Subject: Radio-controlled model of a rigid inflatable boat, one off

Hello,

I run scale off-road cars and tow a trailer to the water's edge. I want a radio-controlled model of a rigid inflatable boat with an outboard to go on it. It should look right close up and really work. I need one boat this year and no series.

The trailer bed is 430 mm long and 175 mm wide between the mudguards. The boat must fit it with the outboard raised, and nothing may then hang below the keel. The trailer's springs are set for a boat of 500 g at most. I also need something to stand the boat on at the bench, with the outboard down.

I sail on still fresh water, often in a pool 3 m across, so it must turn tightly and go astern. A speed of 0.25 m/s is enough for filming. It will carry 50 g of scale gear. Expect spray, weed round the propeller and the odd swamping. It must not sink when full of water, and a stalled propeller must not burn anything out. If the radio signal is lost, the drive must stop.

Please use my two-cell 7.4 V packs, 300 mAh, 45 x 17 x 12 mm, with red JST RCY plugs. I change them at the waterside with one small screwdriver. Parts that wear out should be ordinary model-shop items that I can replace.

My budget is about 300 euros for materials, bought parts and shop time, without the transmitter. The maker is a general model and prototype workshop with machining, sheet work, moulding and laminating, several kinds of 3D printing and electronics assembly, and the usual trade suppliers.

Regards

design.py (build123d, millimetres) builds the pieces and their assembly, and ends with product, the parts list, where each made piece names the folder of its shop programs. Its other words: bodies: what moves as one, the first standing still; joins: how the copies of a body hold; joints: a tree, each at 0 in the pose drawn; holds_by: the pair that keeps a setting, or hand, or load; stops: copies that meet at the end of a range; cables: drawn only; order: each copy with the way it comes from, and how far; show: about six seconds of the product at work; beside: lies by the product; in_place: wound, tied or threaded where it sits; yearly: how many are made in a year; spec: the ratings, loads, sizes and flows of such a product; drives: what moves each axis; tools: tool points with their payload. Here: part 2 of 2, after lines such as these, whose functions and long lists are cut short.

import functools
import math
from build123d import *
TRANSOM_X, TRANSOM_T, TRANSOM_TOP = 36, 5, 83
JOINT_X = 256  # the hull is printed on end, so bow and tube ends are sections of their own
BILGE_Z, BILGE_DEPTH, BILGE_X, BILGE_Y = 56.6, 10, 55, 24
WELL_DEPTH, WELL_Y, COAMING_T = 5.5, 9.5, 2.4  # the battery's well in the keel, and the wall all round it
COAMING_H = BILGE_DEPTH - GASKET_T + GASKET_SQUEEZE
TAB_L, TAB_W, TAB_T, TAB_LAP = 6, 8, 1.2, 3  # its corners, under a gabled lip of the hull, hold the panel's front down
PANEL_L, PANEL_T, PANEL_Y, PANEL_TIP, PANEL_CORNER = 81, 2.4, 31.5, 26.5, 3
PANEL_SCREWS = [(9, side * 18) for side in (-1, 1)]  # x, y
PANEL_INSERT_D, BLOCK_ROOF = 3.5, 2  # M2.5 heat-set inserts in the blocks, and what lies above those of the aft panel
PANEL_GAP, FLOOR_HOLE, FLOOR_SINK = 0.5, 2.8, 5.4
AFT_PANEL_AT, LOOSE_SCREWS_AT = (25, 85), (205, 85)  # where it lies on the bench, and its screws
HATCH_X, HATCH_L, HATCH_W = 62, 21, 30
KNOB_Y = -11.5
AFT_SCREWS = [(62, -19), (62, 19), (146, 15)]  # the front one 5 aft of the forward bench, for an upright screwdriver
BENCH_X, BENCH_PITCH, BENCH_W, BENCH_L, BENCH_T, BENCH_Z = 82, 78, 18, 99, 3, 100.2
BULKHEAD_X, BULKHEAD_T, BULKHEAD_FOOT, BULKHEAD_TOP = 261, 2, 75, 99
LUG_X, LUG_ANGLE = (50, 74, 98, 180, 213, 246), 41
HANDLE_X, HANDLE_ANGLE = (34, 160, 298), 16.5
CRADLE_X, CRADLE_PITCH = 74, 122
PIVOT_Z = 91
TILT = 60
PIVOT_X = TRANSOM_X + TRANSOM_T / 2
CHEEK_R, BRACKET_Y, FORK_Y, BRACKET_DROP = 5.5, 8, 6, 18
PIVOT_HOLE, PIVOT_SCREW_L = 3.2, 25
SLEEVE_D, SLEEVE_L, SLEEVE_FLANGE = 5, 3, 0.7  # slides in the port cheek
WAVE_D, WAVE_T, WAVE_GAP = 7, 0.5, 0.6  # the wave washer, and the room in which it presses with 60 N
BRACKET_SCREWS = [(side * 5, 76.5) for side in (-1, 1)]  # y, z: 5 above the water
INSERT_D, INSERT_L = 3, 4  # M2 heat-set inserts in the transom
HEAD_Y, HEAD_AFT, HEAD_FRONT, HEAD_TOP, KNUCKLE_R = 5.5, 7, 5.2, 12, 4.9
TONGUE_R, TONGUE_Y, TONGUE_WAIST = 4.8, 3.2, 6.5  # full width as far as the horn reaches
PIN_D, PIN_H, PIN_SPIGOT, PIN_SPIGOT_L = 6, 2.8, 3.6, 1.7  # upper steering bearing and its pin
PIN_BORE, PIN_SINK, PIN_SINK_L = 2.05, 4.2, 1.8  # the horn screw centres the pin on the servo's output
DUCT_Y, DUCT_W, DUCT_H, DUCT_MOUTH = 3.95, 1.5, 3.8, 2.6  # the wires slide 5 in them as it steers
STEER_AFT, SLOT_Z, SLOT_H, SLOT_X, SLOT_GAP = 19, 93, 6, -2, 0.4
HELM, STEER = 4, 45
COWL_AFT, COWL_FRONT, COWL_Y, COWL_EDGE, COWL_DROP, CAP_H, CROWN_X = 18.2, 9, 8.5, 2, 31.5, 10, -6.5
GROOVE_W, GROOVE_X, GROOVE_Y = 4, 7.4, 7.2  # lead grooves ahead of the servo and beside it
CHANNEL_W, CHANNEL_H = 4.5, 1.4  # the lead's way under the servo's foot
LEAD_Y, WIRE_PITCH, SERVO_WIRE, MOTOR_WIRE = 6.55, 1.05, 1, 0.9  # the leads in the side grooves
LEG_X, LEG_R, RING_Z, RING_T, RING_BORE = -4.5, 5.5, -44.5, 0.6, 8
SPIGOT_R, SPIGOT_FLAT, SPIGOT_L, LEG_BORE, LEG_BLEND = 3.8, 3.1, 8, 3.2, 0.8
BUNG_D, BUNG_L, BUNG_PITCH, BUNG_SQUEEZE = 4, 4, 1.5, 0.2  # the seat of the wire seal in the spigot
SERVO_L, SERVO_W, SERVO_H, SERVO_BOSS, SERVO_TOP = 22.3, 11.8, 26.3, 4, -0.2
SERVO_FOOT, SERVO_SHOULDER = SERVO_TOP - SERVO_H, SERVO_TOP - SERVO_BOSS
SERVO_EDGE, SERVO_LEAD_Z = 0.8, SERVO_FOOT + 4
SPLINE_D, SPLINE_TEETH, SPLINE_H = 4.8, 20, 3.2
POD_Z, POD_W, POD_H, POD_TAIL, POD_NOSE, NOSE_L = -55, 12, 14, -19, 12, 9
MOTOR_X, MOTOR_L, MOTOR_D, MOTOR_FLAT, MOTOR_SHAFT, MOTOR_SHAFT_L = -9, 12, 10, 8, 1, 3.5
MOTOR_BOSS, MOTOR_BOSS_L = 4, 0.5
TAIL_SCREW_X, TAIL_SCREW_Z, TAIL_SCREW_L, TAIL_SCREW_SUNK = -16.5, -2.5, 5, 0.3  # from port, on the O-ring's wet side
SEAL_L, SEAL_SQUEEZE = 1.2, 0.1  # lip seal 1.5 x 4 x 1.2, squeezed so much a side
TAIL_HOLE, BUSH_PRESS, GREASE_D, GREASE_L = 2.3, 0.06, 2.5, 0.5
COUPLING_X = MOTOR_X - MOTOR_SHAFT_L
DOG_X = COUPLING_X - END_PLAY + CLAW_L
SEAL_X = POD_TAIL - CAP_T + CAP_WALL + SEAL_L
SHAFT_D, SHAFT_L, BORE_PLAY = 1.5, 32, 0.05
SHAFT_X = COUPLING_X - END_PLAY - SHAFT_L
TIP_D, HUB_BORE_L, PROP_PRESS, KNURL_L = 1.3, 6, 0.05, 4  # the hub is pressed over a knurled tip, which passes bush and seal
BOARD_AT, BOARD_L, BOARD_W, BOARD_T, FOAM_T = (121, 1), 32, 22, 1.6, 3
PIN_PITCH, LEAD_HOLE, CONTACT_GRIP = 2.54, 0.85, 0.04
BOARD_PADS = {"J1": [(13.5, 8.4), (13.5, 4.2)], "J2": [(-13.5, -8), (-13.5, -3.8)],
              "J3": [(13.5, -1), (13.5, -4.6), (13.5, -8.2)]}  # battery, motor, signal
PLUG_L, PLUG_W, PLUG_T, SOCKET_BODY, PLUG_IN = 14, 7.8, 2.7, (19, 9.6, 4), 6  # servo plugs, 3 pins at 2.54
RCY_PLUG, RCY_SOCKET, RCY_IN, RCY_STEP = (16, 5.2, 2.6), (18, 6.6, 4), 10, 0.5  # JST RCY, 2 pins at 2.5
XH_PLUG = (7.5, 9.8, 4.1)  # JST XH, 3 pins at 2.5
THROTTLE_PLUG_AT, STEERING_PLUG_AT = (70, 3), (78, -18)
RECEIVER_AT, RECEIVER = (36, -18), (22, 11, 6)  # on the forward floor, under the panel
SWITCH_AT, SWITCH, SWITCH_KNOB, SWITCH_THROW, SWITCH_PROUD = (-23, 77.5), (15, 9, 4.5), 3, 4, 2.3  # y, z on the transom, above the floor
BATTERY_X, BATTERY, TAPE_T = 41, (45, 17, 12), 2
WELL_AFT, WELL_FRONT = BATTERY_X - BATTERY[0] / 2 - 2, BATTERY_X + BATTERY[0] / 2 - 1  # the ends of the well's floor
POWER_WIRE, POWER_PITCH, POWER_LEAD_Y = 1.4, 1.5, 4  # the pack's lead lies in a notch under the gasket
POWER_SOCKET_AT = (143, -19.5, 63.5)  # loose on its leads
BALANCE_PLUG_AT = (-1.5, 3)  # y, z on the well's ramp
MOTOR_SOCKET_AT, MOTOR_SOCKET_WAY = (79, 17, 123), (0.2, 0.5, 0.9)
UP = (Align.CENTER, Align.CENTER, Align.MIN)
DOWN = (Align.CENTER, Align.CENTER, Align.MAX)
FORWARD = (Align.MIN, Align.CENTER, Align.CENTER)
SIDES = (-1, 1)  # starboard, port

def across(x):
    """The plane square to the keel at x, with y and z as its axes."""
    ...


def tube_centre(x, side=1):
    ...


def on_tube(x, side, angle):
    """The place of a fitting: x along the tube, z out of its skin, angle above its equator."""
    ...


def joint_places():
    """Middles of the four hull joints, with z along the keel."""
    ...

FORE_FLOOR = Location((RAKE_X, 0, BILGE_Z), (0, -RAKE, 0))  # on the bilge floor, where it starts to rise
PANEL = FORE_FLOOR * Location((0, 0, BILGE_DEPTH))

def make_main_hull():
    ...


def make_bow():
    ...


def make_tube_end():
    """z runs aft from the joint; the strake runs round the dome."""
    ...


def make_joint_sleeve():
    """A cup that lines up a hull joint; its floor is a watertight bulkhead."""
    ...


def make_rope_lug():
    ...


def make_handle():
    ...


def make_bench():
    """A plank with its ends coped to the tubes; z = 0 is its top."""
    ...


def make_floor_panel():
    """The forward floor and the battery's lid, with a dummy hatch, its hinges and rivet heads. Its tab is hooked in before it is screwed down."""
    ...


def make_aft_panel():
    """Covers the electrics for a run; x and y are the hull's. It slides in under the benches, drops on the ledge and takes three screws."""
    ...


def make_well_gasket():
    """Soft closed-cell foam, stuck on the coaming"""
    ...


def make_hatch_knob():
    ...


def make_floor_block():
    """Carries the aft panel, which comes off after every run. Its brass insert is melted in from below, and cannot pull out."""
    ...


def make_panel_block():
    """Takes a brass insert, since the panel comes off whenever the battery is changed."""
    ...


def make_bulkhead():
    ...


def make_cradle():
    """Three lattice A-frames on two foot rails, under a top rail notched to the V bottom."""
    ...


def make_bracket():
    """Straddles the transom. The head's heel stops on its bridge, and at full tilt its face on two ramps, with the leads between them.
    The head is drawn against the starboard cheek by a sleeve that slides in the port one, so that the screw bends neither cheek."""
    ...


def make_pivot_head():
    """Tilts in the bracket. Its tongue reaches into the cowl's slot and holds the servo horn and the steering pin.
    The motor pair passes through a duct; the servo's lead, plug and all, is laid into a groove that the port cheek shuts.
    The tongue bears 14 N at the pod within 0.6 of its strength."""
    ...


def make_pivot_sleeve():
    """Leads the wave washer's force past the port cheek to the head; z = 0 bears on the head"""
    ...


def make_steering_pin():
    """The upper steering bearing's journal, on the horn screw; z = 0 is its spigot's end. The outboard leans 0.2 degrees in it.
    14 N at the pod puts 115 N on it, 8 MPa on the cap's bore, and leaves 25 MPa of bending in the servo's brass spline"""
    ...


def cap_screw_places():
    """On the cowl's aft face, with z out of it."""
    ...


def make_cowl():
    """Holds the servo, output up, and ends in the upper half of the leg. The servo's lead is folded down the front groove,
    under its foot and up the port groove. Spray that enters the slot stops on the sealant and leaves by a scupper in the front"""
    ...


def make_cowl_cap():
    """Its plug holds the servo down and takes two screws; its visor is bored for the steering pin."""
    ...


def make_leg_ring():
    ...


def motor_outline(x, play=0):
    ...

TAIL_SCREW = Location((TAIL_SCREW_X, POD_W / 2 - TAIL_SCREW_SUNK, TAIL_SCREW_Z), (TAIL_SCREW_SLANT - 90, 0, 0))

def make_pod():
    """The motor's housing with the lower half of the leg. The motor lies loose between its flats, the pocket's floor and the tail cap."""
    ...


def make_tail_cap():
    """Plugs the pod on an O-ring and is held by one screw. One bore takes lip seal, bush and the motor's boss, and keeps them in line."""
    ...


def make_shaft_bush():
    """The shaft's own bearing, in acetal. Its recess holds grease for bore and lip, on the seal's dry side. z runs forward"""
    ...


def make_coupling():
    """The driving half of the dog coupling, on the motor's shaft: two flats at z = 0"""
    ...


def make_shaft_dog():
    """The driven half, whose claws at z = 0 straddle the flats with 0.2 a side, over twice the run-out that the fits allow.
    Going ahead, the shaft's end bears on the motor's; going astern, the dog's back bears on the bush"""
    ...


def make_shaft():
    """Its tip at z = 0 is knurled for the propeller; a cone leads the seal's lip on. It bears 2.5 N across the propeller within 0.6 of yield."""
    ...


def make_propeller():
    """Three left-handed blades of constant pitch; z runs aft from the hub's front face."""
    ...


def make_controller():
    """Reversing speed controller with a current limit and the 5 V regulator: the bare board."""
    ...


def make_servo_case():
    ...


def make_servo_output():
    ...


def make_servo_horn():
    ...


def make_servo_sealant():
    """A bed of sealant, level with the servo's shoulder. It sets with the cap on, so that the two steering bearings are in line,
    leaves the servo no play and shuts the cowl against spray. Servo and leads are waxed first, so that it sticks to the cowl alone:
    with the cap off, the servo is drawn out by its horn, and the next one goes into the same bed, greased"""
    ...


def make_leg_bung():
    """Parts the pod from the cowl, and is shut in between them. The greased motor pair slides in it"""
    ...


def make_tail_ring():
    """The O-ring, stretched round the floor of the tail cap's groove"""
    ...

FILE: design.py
def make_shaft_seal():
    """z runs aft, toward the water. Its lip presses with 0.4 N in all and, greased, drags 0.00003 N m"""
    rim, shaft = MOTOR_BOSS / 2 + SEAL_SQUEEZE, SHAFT_D / 2
    with BuildPart() as part:
        with BuildSketch(Plane.XZ):
            Polygon((shaft + 0.2, 0), (rim, 0), (rim, SEAL_L), (rim - 0.5, SEAL_L), (rim - 0.6, 0.4), (shaft + 0.35, 0.4),
                    (shaft + 0.15, SEAL_L - 0.1), (shaft - SEAL_SQUEEZE, SEAL_L - 0.1), align=None)
        revolve(axis=Axis.Z)
    return part.part


def make_grease():
    """Fills the bush's recess"""
    with BuildPart() as part:
        Cylinder(GREASE_D / 2, GREASE_L, align=UP)
        Hole((SHAFT_D + BORE_PLAY) / 2)
    return part.part


def make_motor_can():
    can = motor_outline(MOTOR_X)
    with BuildPart() as part:
        extrude(can, MOTOR_L)
        with Locations(across(MOTOR_X)):
            Cylinder(MOTOR_BOSS / 2 - 0.02, MOTOR_BOSS_L, align=DOWN)
        with Locations(across(MOTOR_X - MOTOR_BOSS_L)):
            Cylinder(MOTOR_SHAFT / 2 + 0.03, MOTOR_L, align=UP, mode=Mode.SUBTRACT)
        with Locations(*((MOTOR_X + MOTOR_L, side, -1) for side in SIDES)):
            Box(1.6, 0.3, 1.4, align=FORWARD)
    return part.part


def make_motor_rotor():
    with BuildPart() as part:
        with Locations(across(MOTOR_X - MOTOR_SHAFT_L)):
            Cylinder(MOTOR_SHAFT / 2, MOTOR_SHAFT_L + MOTOR_L - MOTOR_BOSS_L, align=UP)
    return part.part


def pan_screw(d, length, head_d, head_h):
    with BuildPart() as part:
        Cylinder(head_d / 2, head_h, align=UP)
        fillet(part.edges().sort_by(Axis.Z)[-1], head_h * 0.55)
        with Locations((0, 0, head_h)):
            for turn in (0, 90):
                Box(head_d / 2, d / 5, head_h / 2, rotation=(0, 0, turn), align=DOWN, mode=Mode.SUBTRACT)
        Cylinder(d / 2, length, align=DOWN)
    return part.part


def make_pivot_screw():
    return pan_screw(3, PIVOT_SCREW_L, 5.6, 2.4)


def make_horn_screw():
    return pan_screw(2, 8, 4, 1.6)


def make_bracket_screw():
    with BuildPart() as part:
        Cylinder(1.9, 2, align=UP)
        Cylinder(1, 10, align=DOWN)
        with BuildSketch(Plane.XY.offset(2)):
            RegularPolygon(0.75, 6, major_radius=False)
        extrude(amount=-1, mode=Mode.SUBTRACT)
    return part.part


def threaded_insert(outer, thread):
    with BuildPart() as part:
        Cylinder(outer / 2, INSERT_L, align=DOWN)
        Hole(thread / 2)
    return part.part


def make_insert():
    return threaded_insert(INSERT_D, 2)


def make_panel_insert():
    return threaded_insert(PANEL_INSERT_D, 2.5)


def countersunk_screw(d, length, tip_r, tip_l):
    with BuildPart() as part:
        with BuildSketch(Plane.XZ):
            Polygon((0, 0), (0, -length), (tip_r, -length), (d / 2, tip_l - length), (d / 2, -d / 2), (d, 0), align=None)
        revolve(axis=Axis.Z)
        for turn in (0, 90):
            Box(d, d / 5, d / 3, rotation=(0, 0, turn), align=DOWN, mode=Mode.SUBTRACT)
    return part.part


def make_floor_screw():
    return countersunk_screw(2.5, 8, 1, 0.25)


def make_cap_screw():
    return countersunk_screw(1.6, 8, 0.1, 1.9)


def make_tail_screw():
    return countersunk_screw(1.6, TAIL_SCREW_L, 0.1, 1.9)


def make_wave_washer():
    with BuildPart() as part:
        Cylinder(WAVE_D / 2, WAVE_T, align=UP)
        Hole(PIVOT_HOLE / 2)
    return part.part


def make_pivot_nut():
    with BuildPart() as part:
        with BuildSketch():
            RegularPolygon(2.75, 6, major_radius=False)
        extrude(amount=2.4)
        with Locations((0, 0, 2.4)):
            Cone(2.6, 2.2, 1.6, align=UP)
        Hole(1.5)
    return part.part


def soft_box(size, edge):
    with BuildPart() as part:
        Box(*size, align=UP)
        fillet(part.edges().filter_by(Axis.X), edge)
    return part.part


def make_battery():
    return soft_box(BATTERY, 2)


def make_receiver():
    return soft_box(RECEIVER, 1)


def make_main_switch():
    with BuildPart() as part:
        Box(*SWITCH, align=UP)
        with Locations((0, 0, SWITCH[2])):
            Box(SWITCH_KNOB + SWITCH_THROW, SWITCH_KNOB + 0.2, 2, align=DOWN, mode=Mode.SUBTRACT)
    return part.part


def make_switch_knob():
    with BuildPart() as part:
        with Locations((SWITCH_THROW / 2, 0, SWITCH[2] - 2)):
            Box(SWITCH_KNOB, SWITCH_KNOB, 2 + SWITCH_PROUD, align=UP)
    return part.part


def foam(length, width, thickness):
    with BuildPart() as part:
        Box(length, width, thickness, align=UP)
    return part.part


def make_board_pad():
    return foam(BOARD_L - 10, BOARD_W - 2, FOAM_T)


def make_foam_pad():
    return foam(12, 9, FOAM_T)


def make_battery_tape():
    return foam(BATTERY[0] - 15, BATTERY[1] - 5, TAPE_T)


def plug(size, pins):
    """Along x from its lead's end, with a latch window over each contact."""
    with BuildPart() as part:
        Box(*size, align=FORWARD)
        with Locations((size[0] - 4, 0, size[2] / 2)):
            with GridLocations(0, PIN_PITCH, 1, pins):
                Box(3, 1.4, 0.4, align=DOWN, mode=Mode.SUBTRACT)
    return part.part


def socket(size, mate, depth, pins):
    """Along x from its mouth."""
    with BuildPart() as part:
        Box(*size, align=FORWARD)
        Box(depth, mate[1] - CONTACT_GRIP, mate[2] - CONTACT_GRIP, align=FORWARD, mode=Mode.SUBTRACT)
        with Locations((size[0] - 4, 0, size[2] / 2)):
            with GridLocations(0, PIN_PITCH, 1, pins):
                Box(3, 1.4, 0.5, align=DOWN, mode=Mode.SUBTRACT)
    return part.part


def make_servo_plug():
    return plug((PLUG_L, PLUG_W, PLUG_T), 3)


def make_servo_socket():
    return socket(SOCKET_BODY, (PLUG_L, PLUG_W, PLUG_T), PLUG_IN, 3)


def make_power_plug():
    return plug(RCY_PLUG, 2)


def make_power_socket():
    """Its shroud steps down to the crimps."""
    case = socket(RCY_SOCKET, RCY_PLUG, RCY_IN, 2)
    with BuildPart() as part:
        add(case)
        with Locations(*((RCY_IN + 1, side * RCY_SOCKET[1] / 2, 0) for side in SIDES)):
            Box(RCY_SOCKET[0], 2 * RCY_STEP, RCY_SOCKET[2], align=FORWARD, mode=Mode.SUBTRACT)
    return part.part


def make_balance_plug():
    return plug(XH_PLUG, 3)


# Places
PIVOT = Location((PIVOT_X, 0, PIVOT_Z))
TONGUE = Location((PIVOT_X - STEER_AFT, 0, SLOT_Z))
COWL = TONGUE * Rotation(0, 0, HELM)
POD = COWL * Location((LEG_X, 0, POD_Z))
BOARD = Location((*BOARD_AT, BILGE_Z + FOAM_T))
STEERING_PIN = TONGUE * Location((0, 0, SLOT_H - SLOT_GAP - PIN_SPIGOT_L))
RECEIVER_SEAT = FORE_FLOOR * Location((*RECEIVER_AT, FOAM_T))
SWITCH_SEAT = Location(across(TRANSOM_X + TRANSOM_T + FOAM_T)) * Location(SWITCH_AT)
SERVO_PLUGS = [Location((*at, BILGE_Z + FOAM_T + SOCKET_BODY[2] / 2)) for at in (THROTTLE_PLUG_AT, STEERING_PLUG_AT)]
BATTERY_PLACE = FORE_FLOOR * Location((BATTERY_X, 0, TAPE_T - WELL_DEPTH))
WELL_RAMP = FORE_FLOOR * Location((WELL_FRONT + WELL_DEPTH + BALANCE_PLUG_AT[1], *BALANCE_PLUG_AT), (0, -45, 0))
BALANCE_PLUG = WELL_RAMP * Location((0, 0, XH_PLUG[2] / 2), (0, 0, -90))
PIVOT_SLEEVE = PIVOT * Location((0, HEAD_Y, 0), (-90, 0, 0))
WAVE_SEAT = PIVOT_SLEEVE * Location((0, 0, SLEEVE_L + SLEEVE_FLANGE))
MOTOR_WAY = Vector(MOTOR_SOCKET_WAY).normalized()
POWER_SOCKET = Location(POWER_SOCKET_AT, (0, 0, 180))
MOTOR_SOCKET = Plane(Vector(MOTOR_SOCKET_AT) + MOTOR_WAY * RCY_SOCKET[0], -MOTOR_WAY, MOTOR_WAY.cross(Vector(1, -1, 0))).location
POWER_PLUG, MOTOR_PLUG = (place * Location((RCY_IN - RCY_PLUG[0], 0, 0)) for place in (POWER_SOCKET, MOTOR_SOCKET))
LUGS = [on_tube(x, side, LUG_ANGLE) for side in SIDES for x in LUG_X]
HANDLES = [on_tube(x, side, HANDLE_ANGLE) for side in SIDES for x in HANDLE_X]


def on_shaft(x, turn=0):
    """On the propeller's axis, with z forward."""
    return POD * Location((x, 0, 0), (0, 90, turn))


if __name__ == "__main__":
    cradle, sleeve, tube_end = make_cradle(), make_joint_sleeve(), make_tube_end()
    lug, handle, bench, block, floor_screw = make_rope_lug(), make_handle(), make_bench(), make_floor_block(), make_floor_screw()
    servo_plug, servo_socket, power_socket, foam_pad = make_servo_plug(), make_servo_socket(), make_power_socket(), make_foam_pad()
    insert, bracket_screw, cap_screw = make_insert(), make_bracket_screw(), make_cap_screw()
    panel_block, panel_insert, power_plug = make_panel_block(), make_panel_insert(), make_power_plug()
    assembly = Compound(children=[
        *[Location((CRADLE_X + k * CRADLE_PITCH, 0, 0)) * cradle for k in range(2)],  # Cradle
        Location() * make_main_hull(),  # Main hull-1
        Location() * make_bow(),  # Bow-1
        *[Location(tube_centre(TRANSOM_X, side), (0, -90, 0)) * tube_end for side in SIDES],  # Tube end
        *[place * sleeve for place in joint_places()],  # Joint sleeve
        *[place * lug for place in LUGS],  # Rope lug
        *[place * handle for place in HANDLES],  # Handle
        *[Location((BENCH_X + k * BENCH_PITCH, 0, BENCH_Z)) * bench for k in range(2)],  # Bench
        Location(across(BULKHEAD_X)) * Location((0, BULKHEAD_FOOT)) * make_bulkhead(),  # Bulkhead-1
        *[Location((*at, BILGE_Z)) * block for at in AFT_SCREWS],  # Floor block
        *[FORE_FLOOR * Location(at) * panel_block for at in PANEL_SCREWS],  # Panel block
        *[PANEL * Location(at) * panel_insert for at in PANEL_SCREWS],  # Panel insert
        *[Location((*at, BILGE_Z + BILGE_DEPTH - BLOCK_ROOF)) * panel_insert for at in AFT_SCREWS],  # Panel insert
        FORE_FLOOR * Location((0, 0, COAMING_H)) * make_well_gasket(),  # Well gasket-1
        PANEL * make_floor_panel(),  # Floor panel-1
        PANEL * Location((HATCH_X, KNOB_Y, PANEL_T), (0, 0, 90)) * make_hatch_knob(),  # Hatch knob-1
        *[PANEL * Location((*at, PANEL_T - 0.2)) * floor_screw for at in PANEL_SCREWS],  # Floor screw
        Location(AFT_PANEL_AT) * make_aft_panel(),  # Aft panel-1
        *[Location(LOOSE_SCREWS_AT, (180, 0, 0)) * Location((0, 8 * k)) * floor_screw for k in (-1, 0, 1)],  # Floor screw
        PIVOT * make_bracket(),  # Bracket-1
        *[Location((TRANSOM_X + TRANSOM_T, *at), (0, 90, 0)) * insert for at in BRACKET_SCREWS],  # Insert
        *[Location((PIVOT_X + CHEEK_R, *at), (0, 90, 0)) * bracket_screw for at in BRACKET_SCREWS],  # Bracket screw
        PIVOT * Location((0, -BRACKET_Y, 0), (90, 0, 0)) * make_pivot_screw(),  # Pivot screw-1
        PIVOT_SLEEVE * make_pivot_sleeve(),  # Pivot sleeve-1
        WAVE_SEAT * make_wave_washer(),  # Wave washer-1
        WAVE_SEAT * Location((0, 0, WAVE_GAP)) * make_pivot_nut(),  # Pivot nut-1
        PIVOT * make_pivot_head(),  # Pivot head-1
        TONGUE * make_servo_output(),  # Servo output-1
        TONGUE * make_servo_horn(),  # Servo horn-1
        STEERING_PIN * make_steering_pin(),  # Steering pin-1
        STEERING_PIN * Location((0, 0, PIN_SPIGOT_L + PIN_H - PIN_SINK_L)) * make_horn_screw(),  # Horn screw-1
        COWL * make_servo_case(),  # Servo case-1
        COWL * make_servo_sealant(),  # Servo sealant-1
        COWL * make_cowl(),  # Cowl-1
        COWL * make_cowl_cap(),  # Cowl cap-1
        *[COWL * place * cap_screw for place in cap_screw_places()],  # Cap screw
        COWL * Location((LEG_X, 0, RING_Z)) * make_leg_ring(),  # Leg ring-1
        POD * make_pod(),  # Pod-1
        COWL * Location((LEG_X, 0, RING_Z + SPIGOT_L)) * make_leg_bung(),  # Leg bung-1
        POD * make_tail_cap(),  # Tail cap-1
        POD * make_tail_ring(),  # Tail ring-1
        POD * TAIL_SCREW * make_tail_screw(),  # Tail screw-1
        POD * make_motor_can(),  # Motor can-1
        POD * make_motor_rotor(),  # Motor rotor-1
        on_shaft(SEAL_X) * make_shaft_bush(),  # Shaft bush-1
        on_shaft(SEAL_X) * Rotation(180, 0, 0) * make_shaft_seal(),  # Shaft seal-1
        on_shaft(SEAL_X) * make_grease(),  # Grease-1
        on_shaft(COUPLING_X) * make_coupling(),  # Coupling-1
        on_shaft(DOG_X) * Rotation(180, 0, 0) * make_shaft_dog(),  # Shaft dog-1
        on_shaft(SHAFT_X) * make_shaft(),  # Shaft-1
        on_shaft(SHAFT_X + HUB_BORE_L, 60) * Rotation(180, 0, 0) * make_propeller(),  # Propeller-1
        Location((*BOARD_AT, BILGE_Z)) * make_board_pad(),  # Board pad-1
        BOARD * make_controller(),  # Controller-1
        RECEIVER_SEAT * make_receiver(),  # Receiver-1
        SWITCH_SEAT * make_main_switch(),  # Main switch-1
        SWITCH_SEAT * make_switch_knob(),  # Switch knob-1
        *[place * Location((PLUG_L + 3, 0, -SOCKET_BODY[2] / 2 - FOAM_T)) * foam_pad for place in SERVO_PLUGS],  # Foam pad
        *[place * Location((0, 0, -FOAM_T)) * foam_pad for place in (RECEIVER_SEAT, SWITCH_SEAT)],  # Foam pad
        *[place * servo_plug for place in SERVO_PLUGS],  # Servo plug
        *[place * Location((PLUG_L - PLUG_IN, 0, 0)) * servo_socket for place in SERVO_PLUGS],  # Servo socket
        BATTERY_PLACE * Location((0, 0, -TAPE_T)) * make_battery_tape(),  # Battery tape-1
        BATTERY_PLACE * make_battery(),  # Battery-1
        BALANCE_PLUG * make_balance_plug(),  # Balance plug-1
        *[place * power_plug for place in (POWER_PLUG, MOTOR_PLUG)],  # Power plug
        *[place * power_socket for place in (POWER_SOCKET, MOTOR_SOCKET)],  # Power socket
    ])


def made(folder, material, finish, **more):
    return {"folder": folder, "material": material, "finish": finish, **more}


def bought(name, finish, material, grams, **more):
    return {"bought": name, "finish": finish, "material": material, "grams": grams, **more}


def point(place, *at):
    return list((place * Location(at)).position)


def way(place, *along):
    return list((place * Location(along)).position - place.position)


def copies(name, count):
    return [f"{name}-{k + 1}" for k in range(count)]


def put(names, come_from=(0, 0, 1), travel=60):
    return {"put": [names] if isinstance(names, str) else names, "from": list(come_from), "travel": travel}


def poured(name):
    return {"put": [name], "in_place": "poured"}


def lead(colours, d, route):
    """Wires side by side. A row of the route is a body, a place, and there a point, a heading and the step from wire to wire."""
    return [{"d": d, "finish": f"{colour} plastic", "through": [
        [body, point(place, *(Vector(at) + Vector(step) * (k - (len(colours) - 1) / 2))), way(place, *heading)]
        for body, place, at, heading, step in route]} for k, colour in enumerate(colours)]


def through_head(side):
    """Up the groove beside the servo, round the tongue and out of the head's face."""
    stack, middle = (0, 0, WIRE_PITCH), SLOT_H / 2
    return [("outboard", COWL, (LEG_X, side * LEAD_Y, SERVO_FOOT + 0.8), (0, 0, 1), (-WIRE_PITCH, 0, 0)),
            ("outboard", COWL, (LEG_X, side * LEAD_Y, -1), (0, 0, 1), (-WIRE_PITCH, 0, 0)),
            ("outboard", COWL, (-0.5, side * 6.2, middle), (1, 0, 0), stack),
            ("head", TONGUE, (TONGUE_WAIST - 0.5, side * (TONGUE_R + 0.8), middle), (1, -0.2 * side, 0), stack),
            ("head", TONGUE, (STEER_AFT - HEAD_AFT, side * DUCT_Y, middle), (1, 0, 0), stack),
            ("head", TONGUE, (STEER_AFT - 3, side * DUCT_Y, middle), (1, 0, 0), stack),
            ("head", TONGUE, (STEER_AFT + HEAD_FRONT, side * 1.2, middle), (1, 0, 0), stack)]

def in_bilge(*rows):
    return [("hull", Location(), *row) for row in rows]


def at_board(connector):
    """Straight up from a connector's pads."""
    pads = BOARD_PADS[connector]
    return "hull", BOARD, (pads[0][0], (pads[0][1] + pads[-1][1]) / 2, BOARD_T), (0, 0, 1), (0, pads[1][1] - pads[0][1], 0)


def at_end(place, x, heading, pitch=PIN_PITCH):
    return "hull", place, (x, 0, 0), (heading, 0, 0), (0, pitch, 0)


def one_of(place, x, heading, side):
    """One wire at the end of a two-pin plug."""
    return "hull", place, (x, side * PIN_PITCH / 2, 0), (heading, 0, 0), SINGLE


def to_switch(side):
    """One wire of the switch pair, along the bilge and up through the notch."""
    off = side * POWER_PITCH / 2
    return [((72, off - 6.5, 57.4), (-1, 0, 0), SINGLE), ((59, off - 1, 58.5), (-1, 0.3, 0.3), SINGLE),
            ((52, off + 0.4, 67.5), (0, 0, 1), SINGLE), ((50.5, off - 5.5, 75.5 + off), (-0.4, -1, 0.6), SINGLE)]


def at_switch(side):
    return "hull", SWITCH_PLACE, (SWITCH[0] / 2, side * PIN_PITCH / 2, 0), (-1, 0, 0), SINGLE


SERVO_WIRES, SIGNAL_WIRES, PAIR = ("#5a3018", "#c8321e", "#e08a1e"), ("#1c1c1e", "#c8321e", "white"), ("#c8321e", "#1c1c1e")
BALANCE_WIRES = ("#1c1c1e", "#2846b4", "#c8321e")
SINGLE, FLAT, STACKED = (0, 0, 0), (0, WIRE_PITCH, 0), (0, 0, WIRE_PITCH)  # steps from wire to wire
SOCKET_END = PLUG_L - PLUG_IN + SOCKET_BODY[0]
RECEIVER_END = RECEIVER_SEAT * Location((-RECEIVER[0] / 2, 0, RECEIVER[2] / 2))
BATTERY_END = FORE_FLOOR * Location((BATTERY_X - BATTERY[0] / 2, POWER_LEAD_Y, COAMING_H - POWER_WIRE / 2))
SWITCH_PLACE = SWITCH_SEAT * Location((0, 0, SWITCH[2] / 2))
SLEEVE_START = ((69, 9.5, 102), (0.3, 0.3, 1), (-4, -3, 0))
SLEEVE_END = ((76.5, 14.2, 117), (0.3, 0.4, 1), (-2.2, -1.5, 0))
UNDER_FOOT = SERVO_FOOT - CHANNEL_H / 2

# Supply rails and circuits
#   7.4 V, 1.1 A at most of the pack's 6: battery > red plug > main switch > controller J1 > 2 A fuse. The switch stops both drives.
#   The controller reads the pack: under 6.4 V the motor runs in bursts at half power, under 6.0 V it stops; radio and steering stay on.
#   Charging: the pack is lifted out of its well, in whose dry front end its balance plug is stowed.
#   5 V, 1.4 A at most of 2: the controller's step-down converter feeds its bridge and, through J3 and the throttle lead, receiver and servo.
#   Steering servo, with its own driver and potentiometer, 1 A stalled: receiver channel 1 > steering plug > servo lead.
#   Drive motor, held to 0.32 A by the controller: receiver channel 2 > throttle lead > J3 > bridge > J2 > red plug > motor pair.
#   The motor pair is threaded through the head, then its socket is soldered on under two sleeves, out of the battery lead's reach.
#   It is fast nowhere in the outboard: with the cowl's cap off, 28 of its slack is fed down, and the motor, which needs 22, comes out to be unsoldered.
#   Servo lead, motor lead, switch pair and aerial leave the bilge through the aft panel's notch; all else lies below the ledge.
#   The plugs in the bilge are packed with silicone grease, the main switch with waterproof contact grease.
#   The receiver's board is varnished, and its case closed with sealant once it is bound and its failsafe set.
#   The aerial ends on the transom, above the waterline.
#   With steering plug and motor plug drawn, the outboard comes off by its two screws.
CABLES = [
    *lead(SERVO_WIRES, SERVO_WIRE, [
        ("outboard", COWL, (SERVO_W / 2, 0, SERVO_LEAD_Z), (1, 0, -1), (0, -WIRE_PITCH, 0)),
        ("outboard", COWL, (GROOVE_X - 0.6, 0, SERVO_FOOT + 1), (0, 0, -1), (0, -WIRE_PITCH, 0)),
        ("outboard", COWL, (SERVO_W / 2 - 0.7, 0, UNDER_FOOT), (-1, 0, 0), (0, -WIRE_PITCH, 0)),
        ("outboard", COWL, (-0.5, 0, UNDER_FOOT), (-1, 0, 0), (0, -WIRE_PITCH, 0)),
        ("outboard", COWL, (LEG_X, 5.7, UNDER_FOOT), (0, 1, 0), (-WIRE_PITCH, 0, 0)), *through_head(1), *in_bilge(
            ((60, 5, 93), (1, 0.1, -0.4), (0.4, 0, 1)), ((66, 0, 83), (-0.3, -0.5, -1), (0.75, -0.75, 0)),
            ((56, -3.2, 74.5), (-1, 0, -1), (0, -WIRE_PITCH, 0)), ((53.5, -3.2, 67.5), (0, 0, -1), (0, -WIRE_PITCH, 0)),
            ((57, -8.5, 62), (0.5, -1, -0.5), (-0.9, -0.5, 0)), ((67, -13.2, 60), (1, -0.3, 0), (-0.3, -1, 0))),
        at_end(SERVO_PLUGS[1], 0, 1, -PIN_PITCH)]),
    *lead(PAIR, MOTOR_WIRE, [
        ("outboard", POD, (MOTOR_X + MOTOR_L + 1.2, 0, -0.3), (0, 0, 1), (0, 2, 0)),
        ("outboard", POD, (MOTOR_X + MOTOR_L + 1.1, 0, 3.5), (0, 0, 1), FLAT),
        ("outboard", POD, (2.2, 0, 6.9), (-1, 0, 1), FLAT),
        ("outboard", POD, (0, 0, RING_Z - POD_Z + SPIGOT_L - BUNG_L), (0, 0, 1), (-BUNG_PITCH, 0, 0)),
        ("outboard", COWL, (LEG_X, 0, RING_Z + SPIGOT_L), (0, 0, 1), (-BUNG_PITCH, 0, 0)),
        ("outboard", COWL, (LEG_X, 0, -COWL_DROP), (0, 0, 1), (-WIRE_PITCH, 0, 0)),
        ("outboard", COWL, (LEG_X, -LEAD_Y / 2, SERVO_FOOT - 1.9), (0, -1, 0), (-WIRE_PITCH, 0, 0)),
        *through_head(-1), *in_bilge(((58, 2, 94.5), (1, 0.4, 0), (-0.5, 1.2, 0)), SLEEVE_START)]),
    *lead(("#1c1c1e", "#1c1c1e"), 2.2, in_bilge(SLEEVE_START, SLEEVE_END)),
    *lead(PAIR, 1.3, [*in_bilge(SLEEVE_END), at_end(MOTOR_SOCKET, RCY_SOCKET[0], -1)]),
    *lead(PAIR, 1, [at_board("J2"), *in_bilge(
        ((104.5, -4.9, 64.2), (-1, 0, 0), (0, 3, 0)), ((97, -4.4, 60.8), (-1, 0.1, -0.5), FLAT), ((86, -3.4, 57.3), (-1, 0, 0), FLAT),
        ((72, -3.4, 57.3), (-1, 0, 0), FLAT), ((59, 2.5, 58.5), (-1, 0.3, 0.3), FLAT), ((53.5, 3.4, 67.5), (0, 0, 1), FLAT),
        ((56, 9, 83), (0.2, 0.4, 1), (-0.4, 1, 0)), ((62, 14, 97), (0.3, 0.5, 1), (-0.7, 0.8, 0)), ((72, 22, 119), (0.25, 0.45, 1), (-1.1, -1, 0.7))),
        ("hull", MOTOR_PLUG, (0, 8, 0), (-1, 0, 0), (0, -WIRE_PITCH, 0)), ("hull", MOTOR_PLUG, (-4, 4, 0), (0, -1, 0), (WIRE_PITCH, 0, 0)),
        at_end(MOTOR_PLUG, 0, 1)]),
    *lead(SIGNAL_WIRES, 1.1, [at_board("J3"), *in_bilge(
        ((130.5, -3.2, 65.3), (-1, 0.15, 0), (0, -2.6, 0)), ((118, 1.5, 65.5), (-1, 0.5, 0), (-0.5, -1.05, 0)),
        ((107, 7, 65.5), (-1, 0, 0), (0, -1.15, 0)), ((99.5, 0, 65.5), (-0.2, -1, 0), (1.15, -0.2, 0)),
        ((91, -9, 64.8), (-1, -0.1, -0.1), (0, -1.15, 0)), ((70, -9, 63), (-1, 0.1, 0), (0, -1.15, 0)),
        ((62.5, -3.5, 63), (0, 1, 0), (-1.15, 0, 0))), at_end(SERVO_PLUGS[0], 0, 1)]),
    *lead(SERVO_WIRES, SERVO_WIRE, [at_end(SERVO_PLUGS[0], SOCKET_END, 1), *in_bilge(
        ((103, -3.5, 58.2), (0.1, -1, -0.2), (WIRE_PITCH, 0, 0)), ((113, -16, 57.3), (1, -0.1, 0), FLAT), ((150, -16, 57.3), (1, 0, 0), FLAT),
        ((168, -13.1, 59), (1, 0, 0.1), STACKED), ((180, -13.1, 61), (1, 0, 0.1), STACKED)),
        ("hull", RECEIVER_END, (0, 3, 0), (1, 0, 0), STACKED)]),
    *lead(SERVO_WIRES, SERVO_WIRE, [at_end(SERVO_PLUGS[1], SOCKET_END, 1, -PIN_PITCH), *in_bilge(
        ((116, -21, 57.4), (1, 0, 0), (0, -WIRE_PITCH, 0)), ((156, -21.5, 57.4), (1, 0, 0), (0, -WIRE_PITCH, 0)),
        ((170, -23.5, 60), (1, 0, 0.1), STACKED), ((180, -23.3, 61.5), (1, 0, 0.1), STACKED)),
        ("hull", RECEIVER_END, (0, -2, 0), (1, 0, 0), STACKED)]),
    *lead(("grey",), 0.8, [("hull", RECEIVER_END, (0, -4.5, 1), (-1, -0.3, 0), SINGLE), *in_bilge(
        ((178, -25.5, 65), (-1, 0, 0), SINGLE), ((100, -25, 65), (-1, 0, 0), SINGLE), ((60, -23.3, 65.3), (-1, 0, 0), SINGLE),
        ((50.5, -13, 65.3), (-0.1, 1, 0), SINGLE), ((49, -4, 65.5), (0, 1, 0.1), SINGLE), ((48, 4, 70), (-0.2, 1, 1), SINGLE),
        ((43, 16, 78), (-0.3, 1, 0.4), SINGLE), ((41.5, 36, 81), (0, 1, 0), SINGLE))]),
    *lead(PAIR, POWER_WIRE, [("hull", BATTERY_END, (0, 0, 0), (-1, 0, 0), (0, -POWER_PITCH, 0)),
                             ("hull", BATTERY_END, (-7, 0, 0), (-1, 0, 0), (0, -POWER_PITCH, 0)), *in_bilge(
        ((167.5, -3, 64), (-0.1, -1, 0), (POWER_PITCH, 0, 0)), ((166, -13, 64), (-0.2, -1, 0), (POWER_PITCH, -0.3, 0)),
        ((159, -19.5, 63.5), (-1, 0, 0), (0, -POWER_PITCH, 0))), at_end(POWER_PLUG, 0, 1)]),
    *lead(BALANCE_WIRES, 0.9, [("hull", BATTERY_PLACE, (BATTERY[0] / 2, 6, 8), (1, 0, 0), STACKED), at_end(BALANCE_PLUG, 0, 1)]),
    *lead(PAIR[:1], POWER_WIRE, [one_of(POWER_SOCKET, RCY_SOCKET[0], 1, -1), *in_bilge(
        ((108, -11.8, 61.8), (-1, 0.1, -0.1), SINGLE), ((88, -7.3, 57.4), (-1, 0, 0), SINGLE), *to_switch(-1)), at_switch(-1)]),
    *lead(PAIR[:1], POWER_WIRE, [("hull", BOARD, (*BOARD_PADS["J1"][0], BOARD_T), (0, 0, 1), SINGLE), *in_bilge(
        ((139, 8.8, 65.5), (1, -0.2, 0), SINGLE), ((153, 4.5, 63.5), (1, -0.2, -0.2), SINGLE), ((159.5, -3, 61.5), (0, -1, -0.1), SINGLE),
        ((148, -11.4, 60.2), (-1, 0, 0), SINGLE), ((108, -11.2, 60.2), (-1, 0.1, 0), SINGLE), ((88, -5.8, 57.4), (-1, 0, 0), SINGLE),
        *to_switch(1)), at_switch(1)]),
    *lead(PAIR[1:], POWER_WIRE, [one_of(POWER_SOCKET, RCY_SOCKET[0], 1, 1), *in_bilge(
        ((120, -17.5, 61), (0, 0.8, -0.6), SINGLE), ((126, -13.2, 58.4), (1, 0.1, 0), SINGLE), ((142, -8, 58.2), (0.8, 1, 0), SINGLE),
        ((150, -1, 61), (0.1, 1, 0.6), SINGLE), ((140, 5, 65.5), (-1, 0, 0), SINGLE)),
        ("hull", BOARD, (*BOARD_PADS["J1"][1], BOARD_T), (0, 0, -1), SINGLE)]),
]

GREY, BLACK, BLACK_PAINT = "#9a9a94 paint", "#1c1c1e plastic", "#1c1c1e paint"
SERVO = "9 g micro servo 4.8 to 6 V, 0.18 N m, 320:1 metal gears and potentiometer"
MOTOR = "brushed DC motor of a 9 g servo, 8 x 10 x 12, 6 V 1 W, with suppressor capacitor"
PACK = "LiPo battery 2S 7.4 V 300 mAh 20C, 45 x 17 x 12, with balance lead and a protection board that reads its own thermistor"
SLIDE_SWITCH = "slide switch 12 V 3 A with detents, in a splash-proof case"
AFT, FORE = way(POD, -1, 0, 0), way(POD, 1, 0, 0)
FLOOR_UP = way(PANEL, 0, 0, 1)
BLOCKS = [*copies("Panel block", 2), *copies("Floor block", 3)]
AFT_FLOOR_SET = ["Aft panel-1", *copies("Floor screw", 5)[2:]]

product = {
    "name": "RC rigid inflatable boat with steered outboard",
    "yearly": 1,
    "pieces": {
        "Cradle": made("cradle", "PLA", "#9a6cab plastic"),
        "Main hull": made("main_hull", "PETG", GREY),
        "Bow": made("bow", "PETG", GREY),
        "Tube end": made("tube_end", "PETG", GREY),
        "Joint sleeve": made("joint_sleeve", "PETG", "grey plastic"),
        "Rope lug": made("rope_lug", "PA12", "#36424a plastic"),
        "Handle": made("handle", "PA12", BLACK),
        "Bench": made("bench", "PETG", GREY),
        "Bulkhead": made("bulkhead", "ABS", "white plastic"),
        "Floor block": made("floor_block", "PETG", "white plastic"),
        "Panel block": made("panel_block", "PETG", BLACK),
        "Floor panel": made("floor_panel", "PETG", GREY),
        "Aft panel": made("aft_panel", "PETG", GREY),
        "Well gasket": made("well_gasket", "foam", "black rubber"),
        "Hatch knob": made("hatch_knob", "PA12", "#36424a plastic"),
        "Bracket": made("bracket", "PA12", BLACK),
        "Pivot head": made("pivot_head", "PA12", BLACK),
        "Pivot sleeve": made("pivot_sleeve", "brass C360", "brass"),
        "Steering pin": made("steering_pin", "brass C360", "brass"),
        "Cowl": made("cowl", "PETG", BLACK_PAINT),
        "Cowl cap": made("cowl_cap", "PETG", BLACK_PAINT),
        "Leg ring": made("leg_ring", "aluminium 6061-T6", "aluminium"),
        "Pod": made("pod", "PETG", BLACK_PAINT),
        "Tail cap": made("tail_cap", "PETG", BLACK_PAINT),
        "Shaft bush": made("shaft_bush", "acetal (POM)", "white plastic"),
        "Coupling": made("coupling", "brass C360", "brass"),
        "Shaft dog": made("shaft_dog", "brass C360", "brass"),
        "Shaft": made("shaft", "brass C360", "brass"),
        "Propeller": made("propeller", "PA12", "#e6b400 plastic"),
        "Controller": made("controller", "FR4", "#1d6b3a plastic"),
        "Floor screw": bought("countersunk cross-head screw ISO 7046 M2.5 x 8", "stainless steel", "stainless steel 304", 0.3, threads=[
            {"male": True, "d": 2.5, "pitch": 0.45, "from": [0, 0, -1.25], "to": [0, 0, -8]}]),
        "Panel insert": {"bought": "INSERT M2.5x4", "finish": "brass"},
        "Bracket screw": {"bought": "ISO4762 M2x10", "finish": "stainless steel"},  # set with thread sealant
        "Insert": {"bought": "INSERT M2x4", "finish": "brass"},
        "Cap screw": {"bought": "WOOD 1.6x8", "material": "stainless steel 304", "finish": "blackened steel"},
        "Tail screw": {"bought": f"WOOD 1.6x{TAIL_SCREW_L}", "material": "stainless steel 304", "finish": "blackened steel"},
        "Pivot screw": {"bought": f"ISO7045 M3x{PIVOT_SCREW_L}", "finish": "stainless steel"},
        "Wave washer": {"bought": "DIN137 M3", "material": "stainless spring steel 301", "finish": "stainless steel"},
        "Pivot nut": {"bought": "ISO10511 M3", "finish": "stainless steel"},
        "Horn screw": {"bought": "ISO7045 M2x8", "finish": "stainless steel"},
        "Servo case": bought(SERVO, "#2846b4 plastic", "PC", 8.5),
        "Servo output": bought(SERVO, "brass", "brass", 0.5, threads=[
            {"male": False, "d": 2, "pitch": 0.4, "from": [0, 0, SERVO_TOP + SPLINE_H], "to": [0, 0, SERVO_TOP + SPLINE_H - 6]}]),
        "Servo horn": bought("single-arm servo horn, 20 tooth spline", "white plastic", "PA6", 0.2),  # its arm and the servo's tabs are cut by hand
        "Motor can": bought(MOTOR, "zinc steel", "steel", 3.9),
        "Motor rotor": bought(MOTOR, "stainless steel", "stainless steel 420", 0.1),
        "Shaft seal": bought("springless lip seal 1.5 x 4 x 1.2", "black rubber", "rubber NBR", 0.01),
        "Grease": bought("light waterproof PTFE grease", "#e8e4d0 plastic", "grease", 0.01),
        "Tail ring": bought("O-ring 8 x 1.5", "black rubber", "rubber NBR", 0.06),
        "Servo sealant": bought("polyurethane marine sealant", BLACK, "polyurethane", 0.2),
        "Leg bung": bought("two-way wire seal 4.4 x 4, for wires of 0.9", "black rubber", "silicone", 0.06),
        "Receiver": bought("2.4 GHz micro receiver 5 V with failsafe and two servo leads", BLACK, "ABS", 2),
        "Battery": bought(PACK, "#b8bcc4 plastic", "lithium polymer", 17),
        "Main switch": bought(SLIDE_SWITCH, BLACK, "PA6", 1.4),
        "Switch knob": bought(SLIDE_SWITCH, BLACK, "PA6", 0.1),
        "Servo plug": bought("keyed servo plug, 3 pins at 2.54, 3 A", BLACK, "PA6", 0.4),
        "Servo socket": bought("keyed servo socket, 3 pins at 2.54, 3 A", BLACK, "PA6", 0.7),
        "Power plug": bought("JST RCY plug, 2 pins, 3 A", "#c8321e plastic", "PA6", 0.3),
        "Power socket": bought("JST RCY socket, 2 pins, 3 A", "#c8321e plastic", "PA6", 0.4),
        "Balance plug": bought("JST XH balance plug, 3 pins, 3 A", "white plastic", "PA6", 0.2),
        "Board pad": bought("double-sided foam tape 3 mm, 22 x 20", "#d8b840 plastic", "foam", 0.2),
        "Foam pad": bought("double-sided foam tape 3 mm, 12 x 9", "grey plastic", "foam", 0.1),
        "Battery tape": bought("self-adhesive hook-and-loop strip 30 x 12, 2 thick when mated", BLACK, "PA6", 0.2),
    },
    "bodies": {
        "hull": ["Main hull-1"],
        "head": ["Pivot head-1", "Servo output-1", "Servo horn-1", "Steering pin-1", "Horn screw-1"],
        "outboard": ["Cowl-1", "Cowl cap-1", "Servo case-1", "Leg ring-1", "Pod-1", "Tail cap-1", "Motor can-1", "Shaft bush-1",
                     "Shaft seal-1", "Grease-1", "Tail ring-1", "Tail screw-1", "Servo sealant-1", "Leg bung-1", *copies("Cap screw", 2)],
        "screw": ["Motor rotor-1", "Coupling-1", "Shaft dog-1", "Shaft-1", "Propeller-1"],
        "knob": ["Switch knob-1"],
    },
    "joins": [
        *[["Main hull-1", name, "rests"] for name in copies("Cradle", 2)],
        *[[name, "Main hull-1", "glue"] for name in (
            "Bow-1", *copies("Tube end", 2), *copies("Joint sleeve", 4), *copies("Rope lug", 12),
            *copies("Bench", 2), *BLOCKS, "Board pad-1", *copies("Foam pad", 4),
            "Battery tape-1", "Well gasket-1")],
        *[[f"Handle-{k + 1}", "Main hull-1" if x < JOINT_X else "Bow-1", "glue"] for k, x in enumerate(HANDLE_X * 2)],
        *[[f"Joint sleeve-{k}", f"Tube end-{k}", "glue"] for k in (1, 2)],
        ["Handle-1", "Tube end-1", "glue"], ["Handle-4", "Tube end-2", "glue"],
        *[[name, "Bow-1", "glue"] for name in ("Joint sleeve-3", "Joint sleeve-4", "Bulkhead-1")],
        ["Hatch knob-1", "Floor panel-1", "glue"],
        *[[name, "Main hull-1", "press"] for name in copies("Insert", 2)],  # melted in with an iron
        *[[name, block, "press"] for name, block in zip(copies("Panel insert", 5), BLOCKS)],  # likewise
        ["Controller-1", "Board pad-1", "glue"],
        *[[name, pad, "glue"] for name, pad in zip([*copies("Servo socket", 2), "Receiver-1", "Main switch-1"], copies("Foam pad", 4))],
        ["Battery-1", "Battery tape-1", "glue"],  # hook and loop, which pulls apart
        *[[f"Servo plug-{k}", f"Servo socket-{k}", "press"] for k in (1, 2)],  # their contact springs grip, not their cases
        *[[f"Power plug-{k}", f"Power socket-{k}", "press"] for k in (1, 2)],  # likewise
        *[[name, "Pivot head-1", "glue"] for name in ("Servo horn-1", "Steering pin-1")],  # the screw clamps them, and epoxy fills their play
        ["Servo sealant-1", "Cowl-1", "glue"],
        ["Pod-1", "Cowl-1", "glue"],  # one housing for good: motor and servo come out at its two ends
        *[[name, "Tail cap-1", "press"] for name in ("Shaft bush-1", "Shaft seal-1")],  # a punch through the tail hole drives both out
        ["Leg bung-1", "Pod-1", "press"],
        ["Coupling-1", "Motor rotor-1", "glue"],  # retaining compound, at 0.25 MPa under the motor's stall torque; a hot iron frees it
        ["Shaft dog-1", "Shaft-1", "solder"],
        ["Propeller-1", "Shaft-1", "press"],
    ],
    "joints": [
        {"name": "tilt", "type": "hinge", "on": "hull", "moves": "head", "at": list(PIVOT.position), "axis": [0, 1, 0],
         "range": [0, TILT], "holds_by": ["Bracket-1", "Pivot head-1"]},
        {"name": "steering", "type": "hinge", "on": "head", "moves": "outboard", "at": list(TONGUE.position), "axis": [0, 0, 1],
         "range": [-STEER - HELM, STEER - HELM]},  # the radio's end points
        {"name": "propeller", "type": "hinge", "on": "outboard", "moves": "screw", "at": point(POD, MOTOR_X, 0, 0), "axis": AFT},  # positive is ahead
        {"name": "switch", "type": "slide", "on": "hull", "moves": "knob", "at": point(SWITCH_SEAT, 0, 0, SWITCH[2]), "axis": [0, 1, 0],
         "range": [-SWITCH_THROW, 0], "holds_by": ["Main switch-1", "Switch knob-1"]},
    ],
    "stops": [*({"joint": "tilt", "at": at, "between": ["Pivot head-1", "Bracket-1"]} for at in (0, TILT)),
              *({"joint": "switch", "at": at, "between": ["Switch knob-1", "Main switch-1"]} for at in (-SWITCH_THROW, 0))],
    "drives": [
        {"joint": "steering", "by": ["Servo output-1", "Servo case-1"], "rated": 0.06, "peak": 0.18, "speed": 500},
        # Speed and peak are the bare motor's on 5 V, unloaded and stalled at 0.83 A. The controller holds it to 0.32 A and 0.00038 N m, even in weed:
        # 0.6 W warm it by 23 K. The seal takes 0.00003, bush and dog 0.00007 at most, and the propeller 0.00028 N m, at 2150 rpm, for 0.12 N of thrust.
        {"joint": "propeller", "by": ["Motor can-1", "Motor rotor-1"], "rated": 0.0004, "peak": 0.001, "speed": 72000},
    ],
    "tools": [{"on": "Floor panel-1", "at": point(PANEL, PANEL_L / 2, 0, PANEL_T), "payload_kg": 0.05}],
    "cables": CABLES,
    "order": [
        put(copies("Cradle", 2)),
        put("Main hull-1"),
        put(copies("Insert", 2), (1, 0, 0), 10),
        put(["Joint sleeve-1", "Joint sleeve-2"], (-1, 0, 0), 20),
        put(copies("Tube end", 2), (-1, 0, 0), 20),
        put(["Joint sleeve-3", "Joint sleeve-4"], (1, 0, 0), 20),
        put("Bow-1", (1, 0, 0), 20),
        *[put(name, way(place, 0, 0, 1), 15) for name, place in zip(copies("Rope lug", 12) + copies("Handle", 6), LUGS + HANDLES)],
        {"group": "propeller shaft", "steps": [put("Shaft-1"), put("Shaft dog-1", FORE, 10)]},
        {"group": "stern bearing", "steps": [
            put("Tail cap-1"), {"put": ["Tail ring-1"], "in_place": "opened"}, put("Shaft seal-1", FORE, 15), put("Shaft bush-1", FORE, 15),
            poured("Grease-1"), put("@propeller shaft", FORE, 40), put("Propeller-1", AFT, 15)]},
        {"group": "motor", "steps": [put(["Motor can-1", "Motor rotor-1"]), put("Coupling-1", AFT, 10)]},
        {"group": "outboard", "steps": [  # the propeller is turned until the claws drop over the flats
            put("Pod-1"), put("@motor", AFT, 30), put("@stern bearing", AFT, 15), put("Tail screw-1", way(POD * TAIL_SCREW, 0, 0, 1), 10),
            put("Leg bung-1", travel=10), put("Leg ring-1", travel=15), put("Cowl-1", travel=15),
            put(["Servo case-1", "Servo output-1"], travel=35), poured("Servo sealant-1"),
            put("Servo horn-1", travel=10), put("Pivot head-1", travel=20), put("Steering pin-1", travel=10), put("Horn screw-1", travel=15),
            put("Cowl cap-1", travel=20),
            put(copies("Cap screw", 2), AFT, 12),
            put("Bracket-1", (0, 0, -1), 20), put("Pivot screw-1", (0, -1, 0), 30),
            *[put(name, (0, 1, 0), 15) for name in ("Pivot sleeve-1", "Wave washer-1", "Pivot nut-1")]]},
        put("@outboard", travel=80),
        put(copies("Bracket screw", 2), (1, 0, 0), 15),
        *[{"group": f"block {k}", "steps": [put(f"Floor block-{k}"), put(f"Panel insert-{k + 2}", (0, 0, -1), 10)]} for k in (1, 2, 3)],
        *[put(f"@block {k}") for k in (1, 2, 3)],
        put(copies("Panel block", 2)),
        put(copies("Panel insert", 2), FLOOR_UP, 10),
        put(["Board pad-1", *copies("Foam pad", 3), "Battery tape-1", "Well gasket-1"]),
        put(["Controller-1", "Battery-1", "Receiver-1", *copies("Servo socket", 2)]),
        put("Foam pad-4", (1, 0, 0), 15),
        put(["Main switch-1", "Switch knob-1"], (1, 0, 0), 15),
        put(["Power socket-1", "Balance plug-1"]),
        {"put": ["Floor panel-1"], "path": [[-TAB_LAP - PANEL_GAP, 0, 0], [0, 0, 60]]},
        put([*copies("Floor screw", 2), "Hatch knob-1"], FLOOR_UP, 20),
        put("Bulkhead-1"),
        put(copies("Servo plug", 2), (-1, 0, 0), 7),
        put(copies("Bench", 2), travel=20),
        put("Power socket-2", travel=20),  # on the motor pair, which alone carries it
        put("Power plug-2", way(MOTOR_PLUG, -1, 0, 0), 15),
        {"put": ["Power plug-1"], "path": [[RCY_IN + 2, 0, 0], [0, 0, 15], [-30, 0, 0], [0, 0, 40]]},  # last, as before each run
        put(AFT_FLOOR_SET),
    ],
    "beside": AFT_FLOOR_SET,
    "show": [
        {"move": {"propeller": 720}, "seconds": 0.8, "steady": True},
        {"move": {"propeller": 1800, "steering": STEER - HELM}, "seconds": 1.1},
        {"move": {"propeller": 3240, "steering": -STEER - HELM}, "seconds": 1.6},
        {"move": {"propeller": 3960, "steering": 0}, "seconds": 0.9},
        {"move": {"tilt": TILT}, "seconds": 1},
        {"move": {"tilt": 0}, "seconds": 0.8},
    ],
    "spec": {"grams": 370, "volts": 7.4},
}
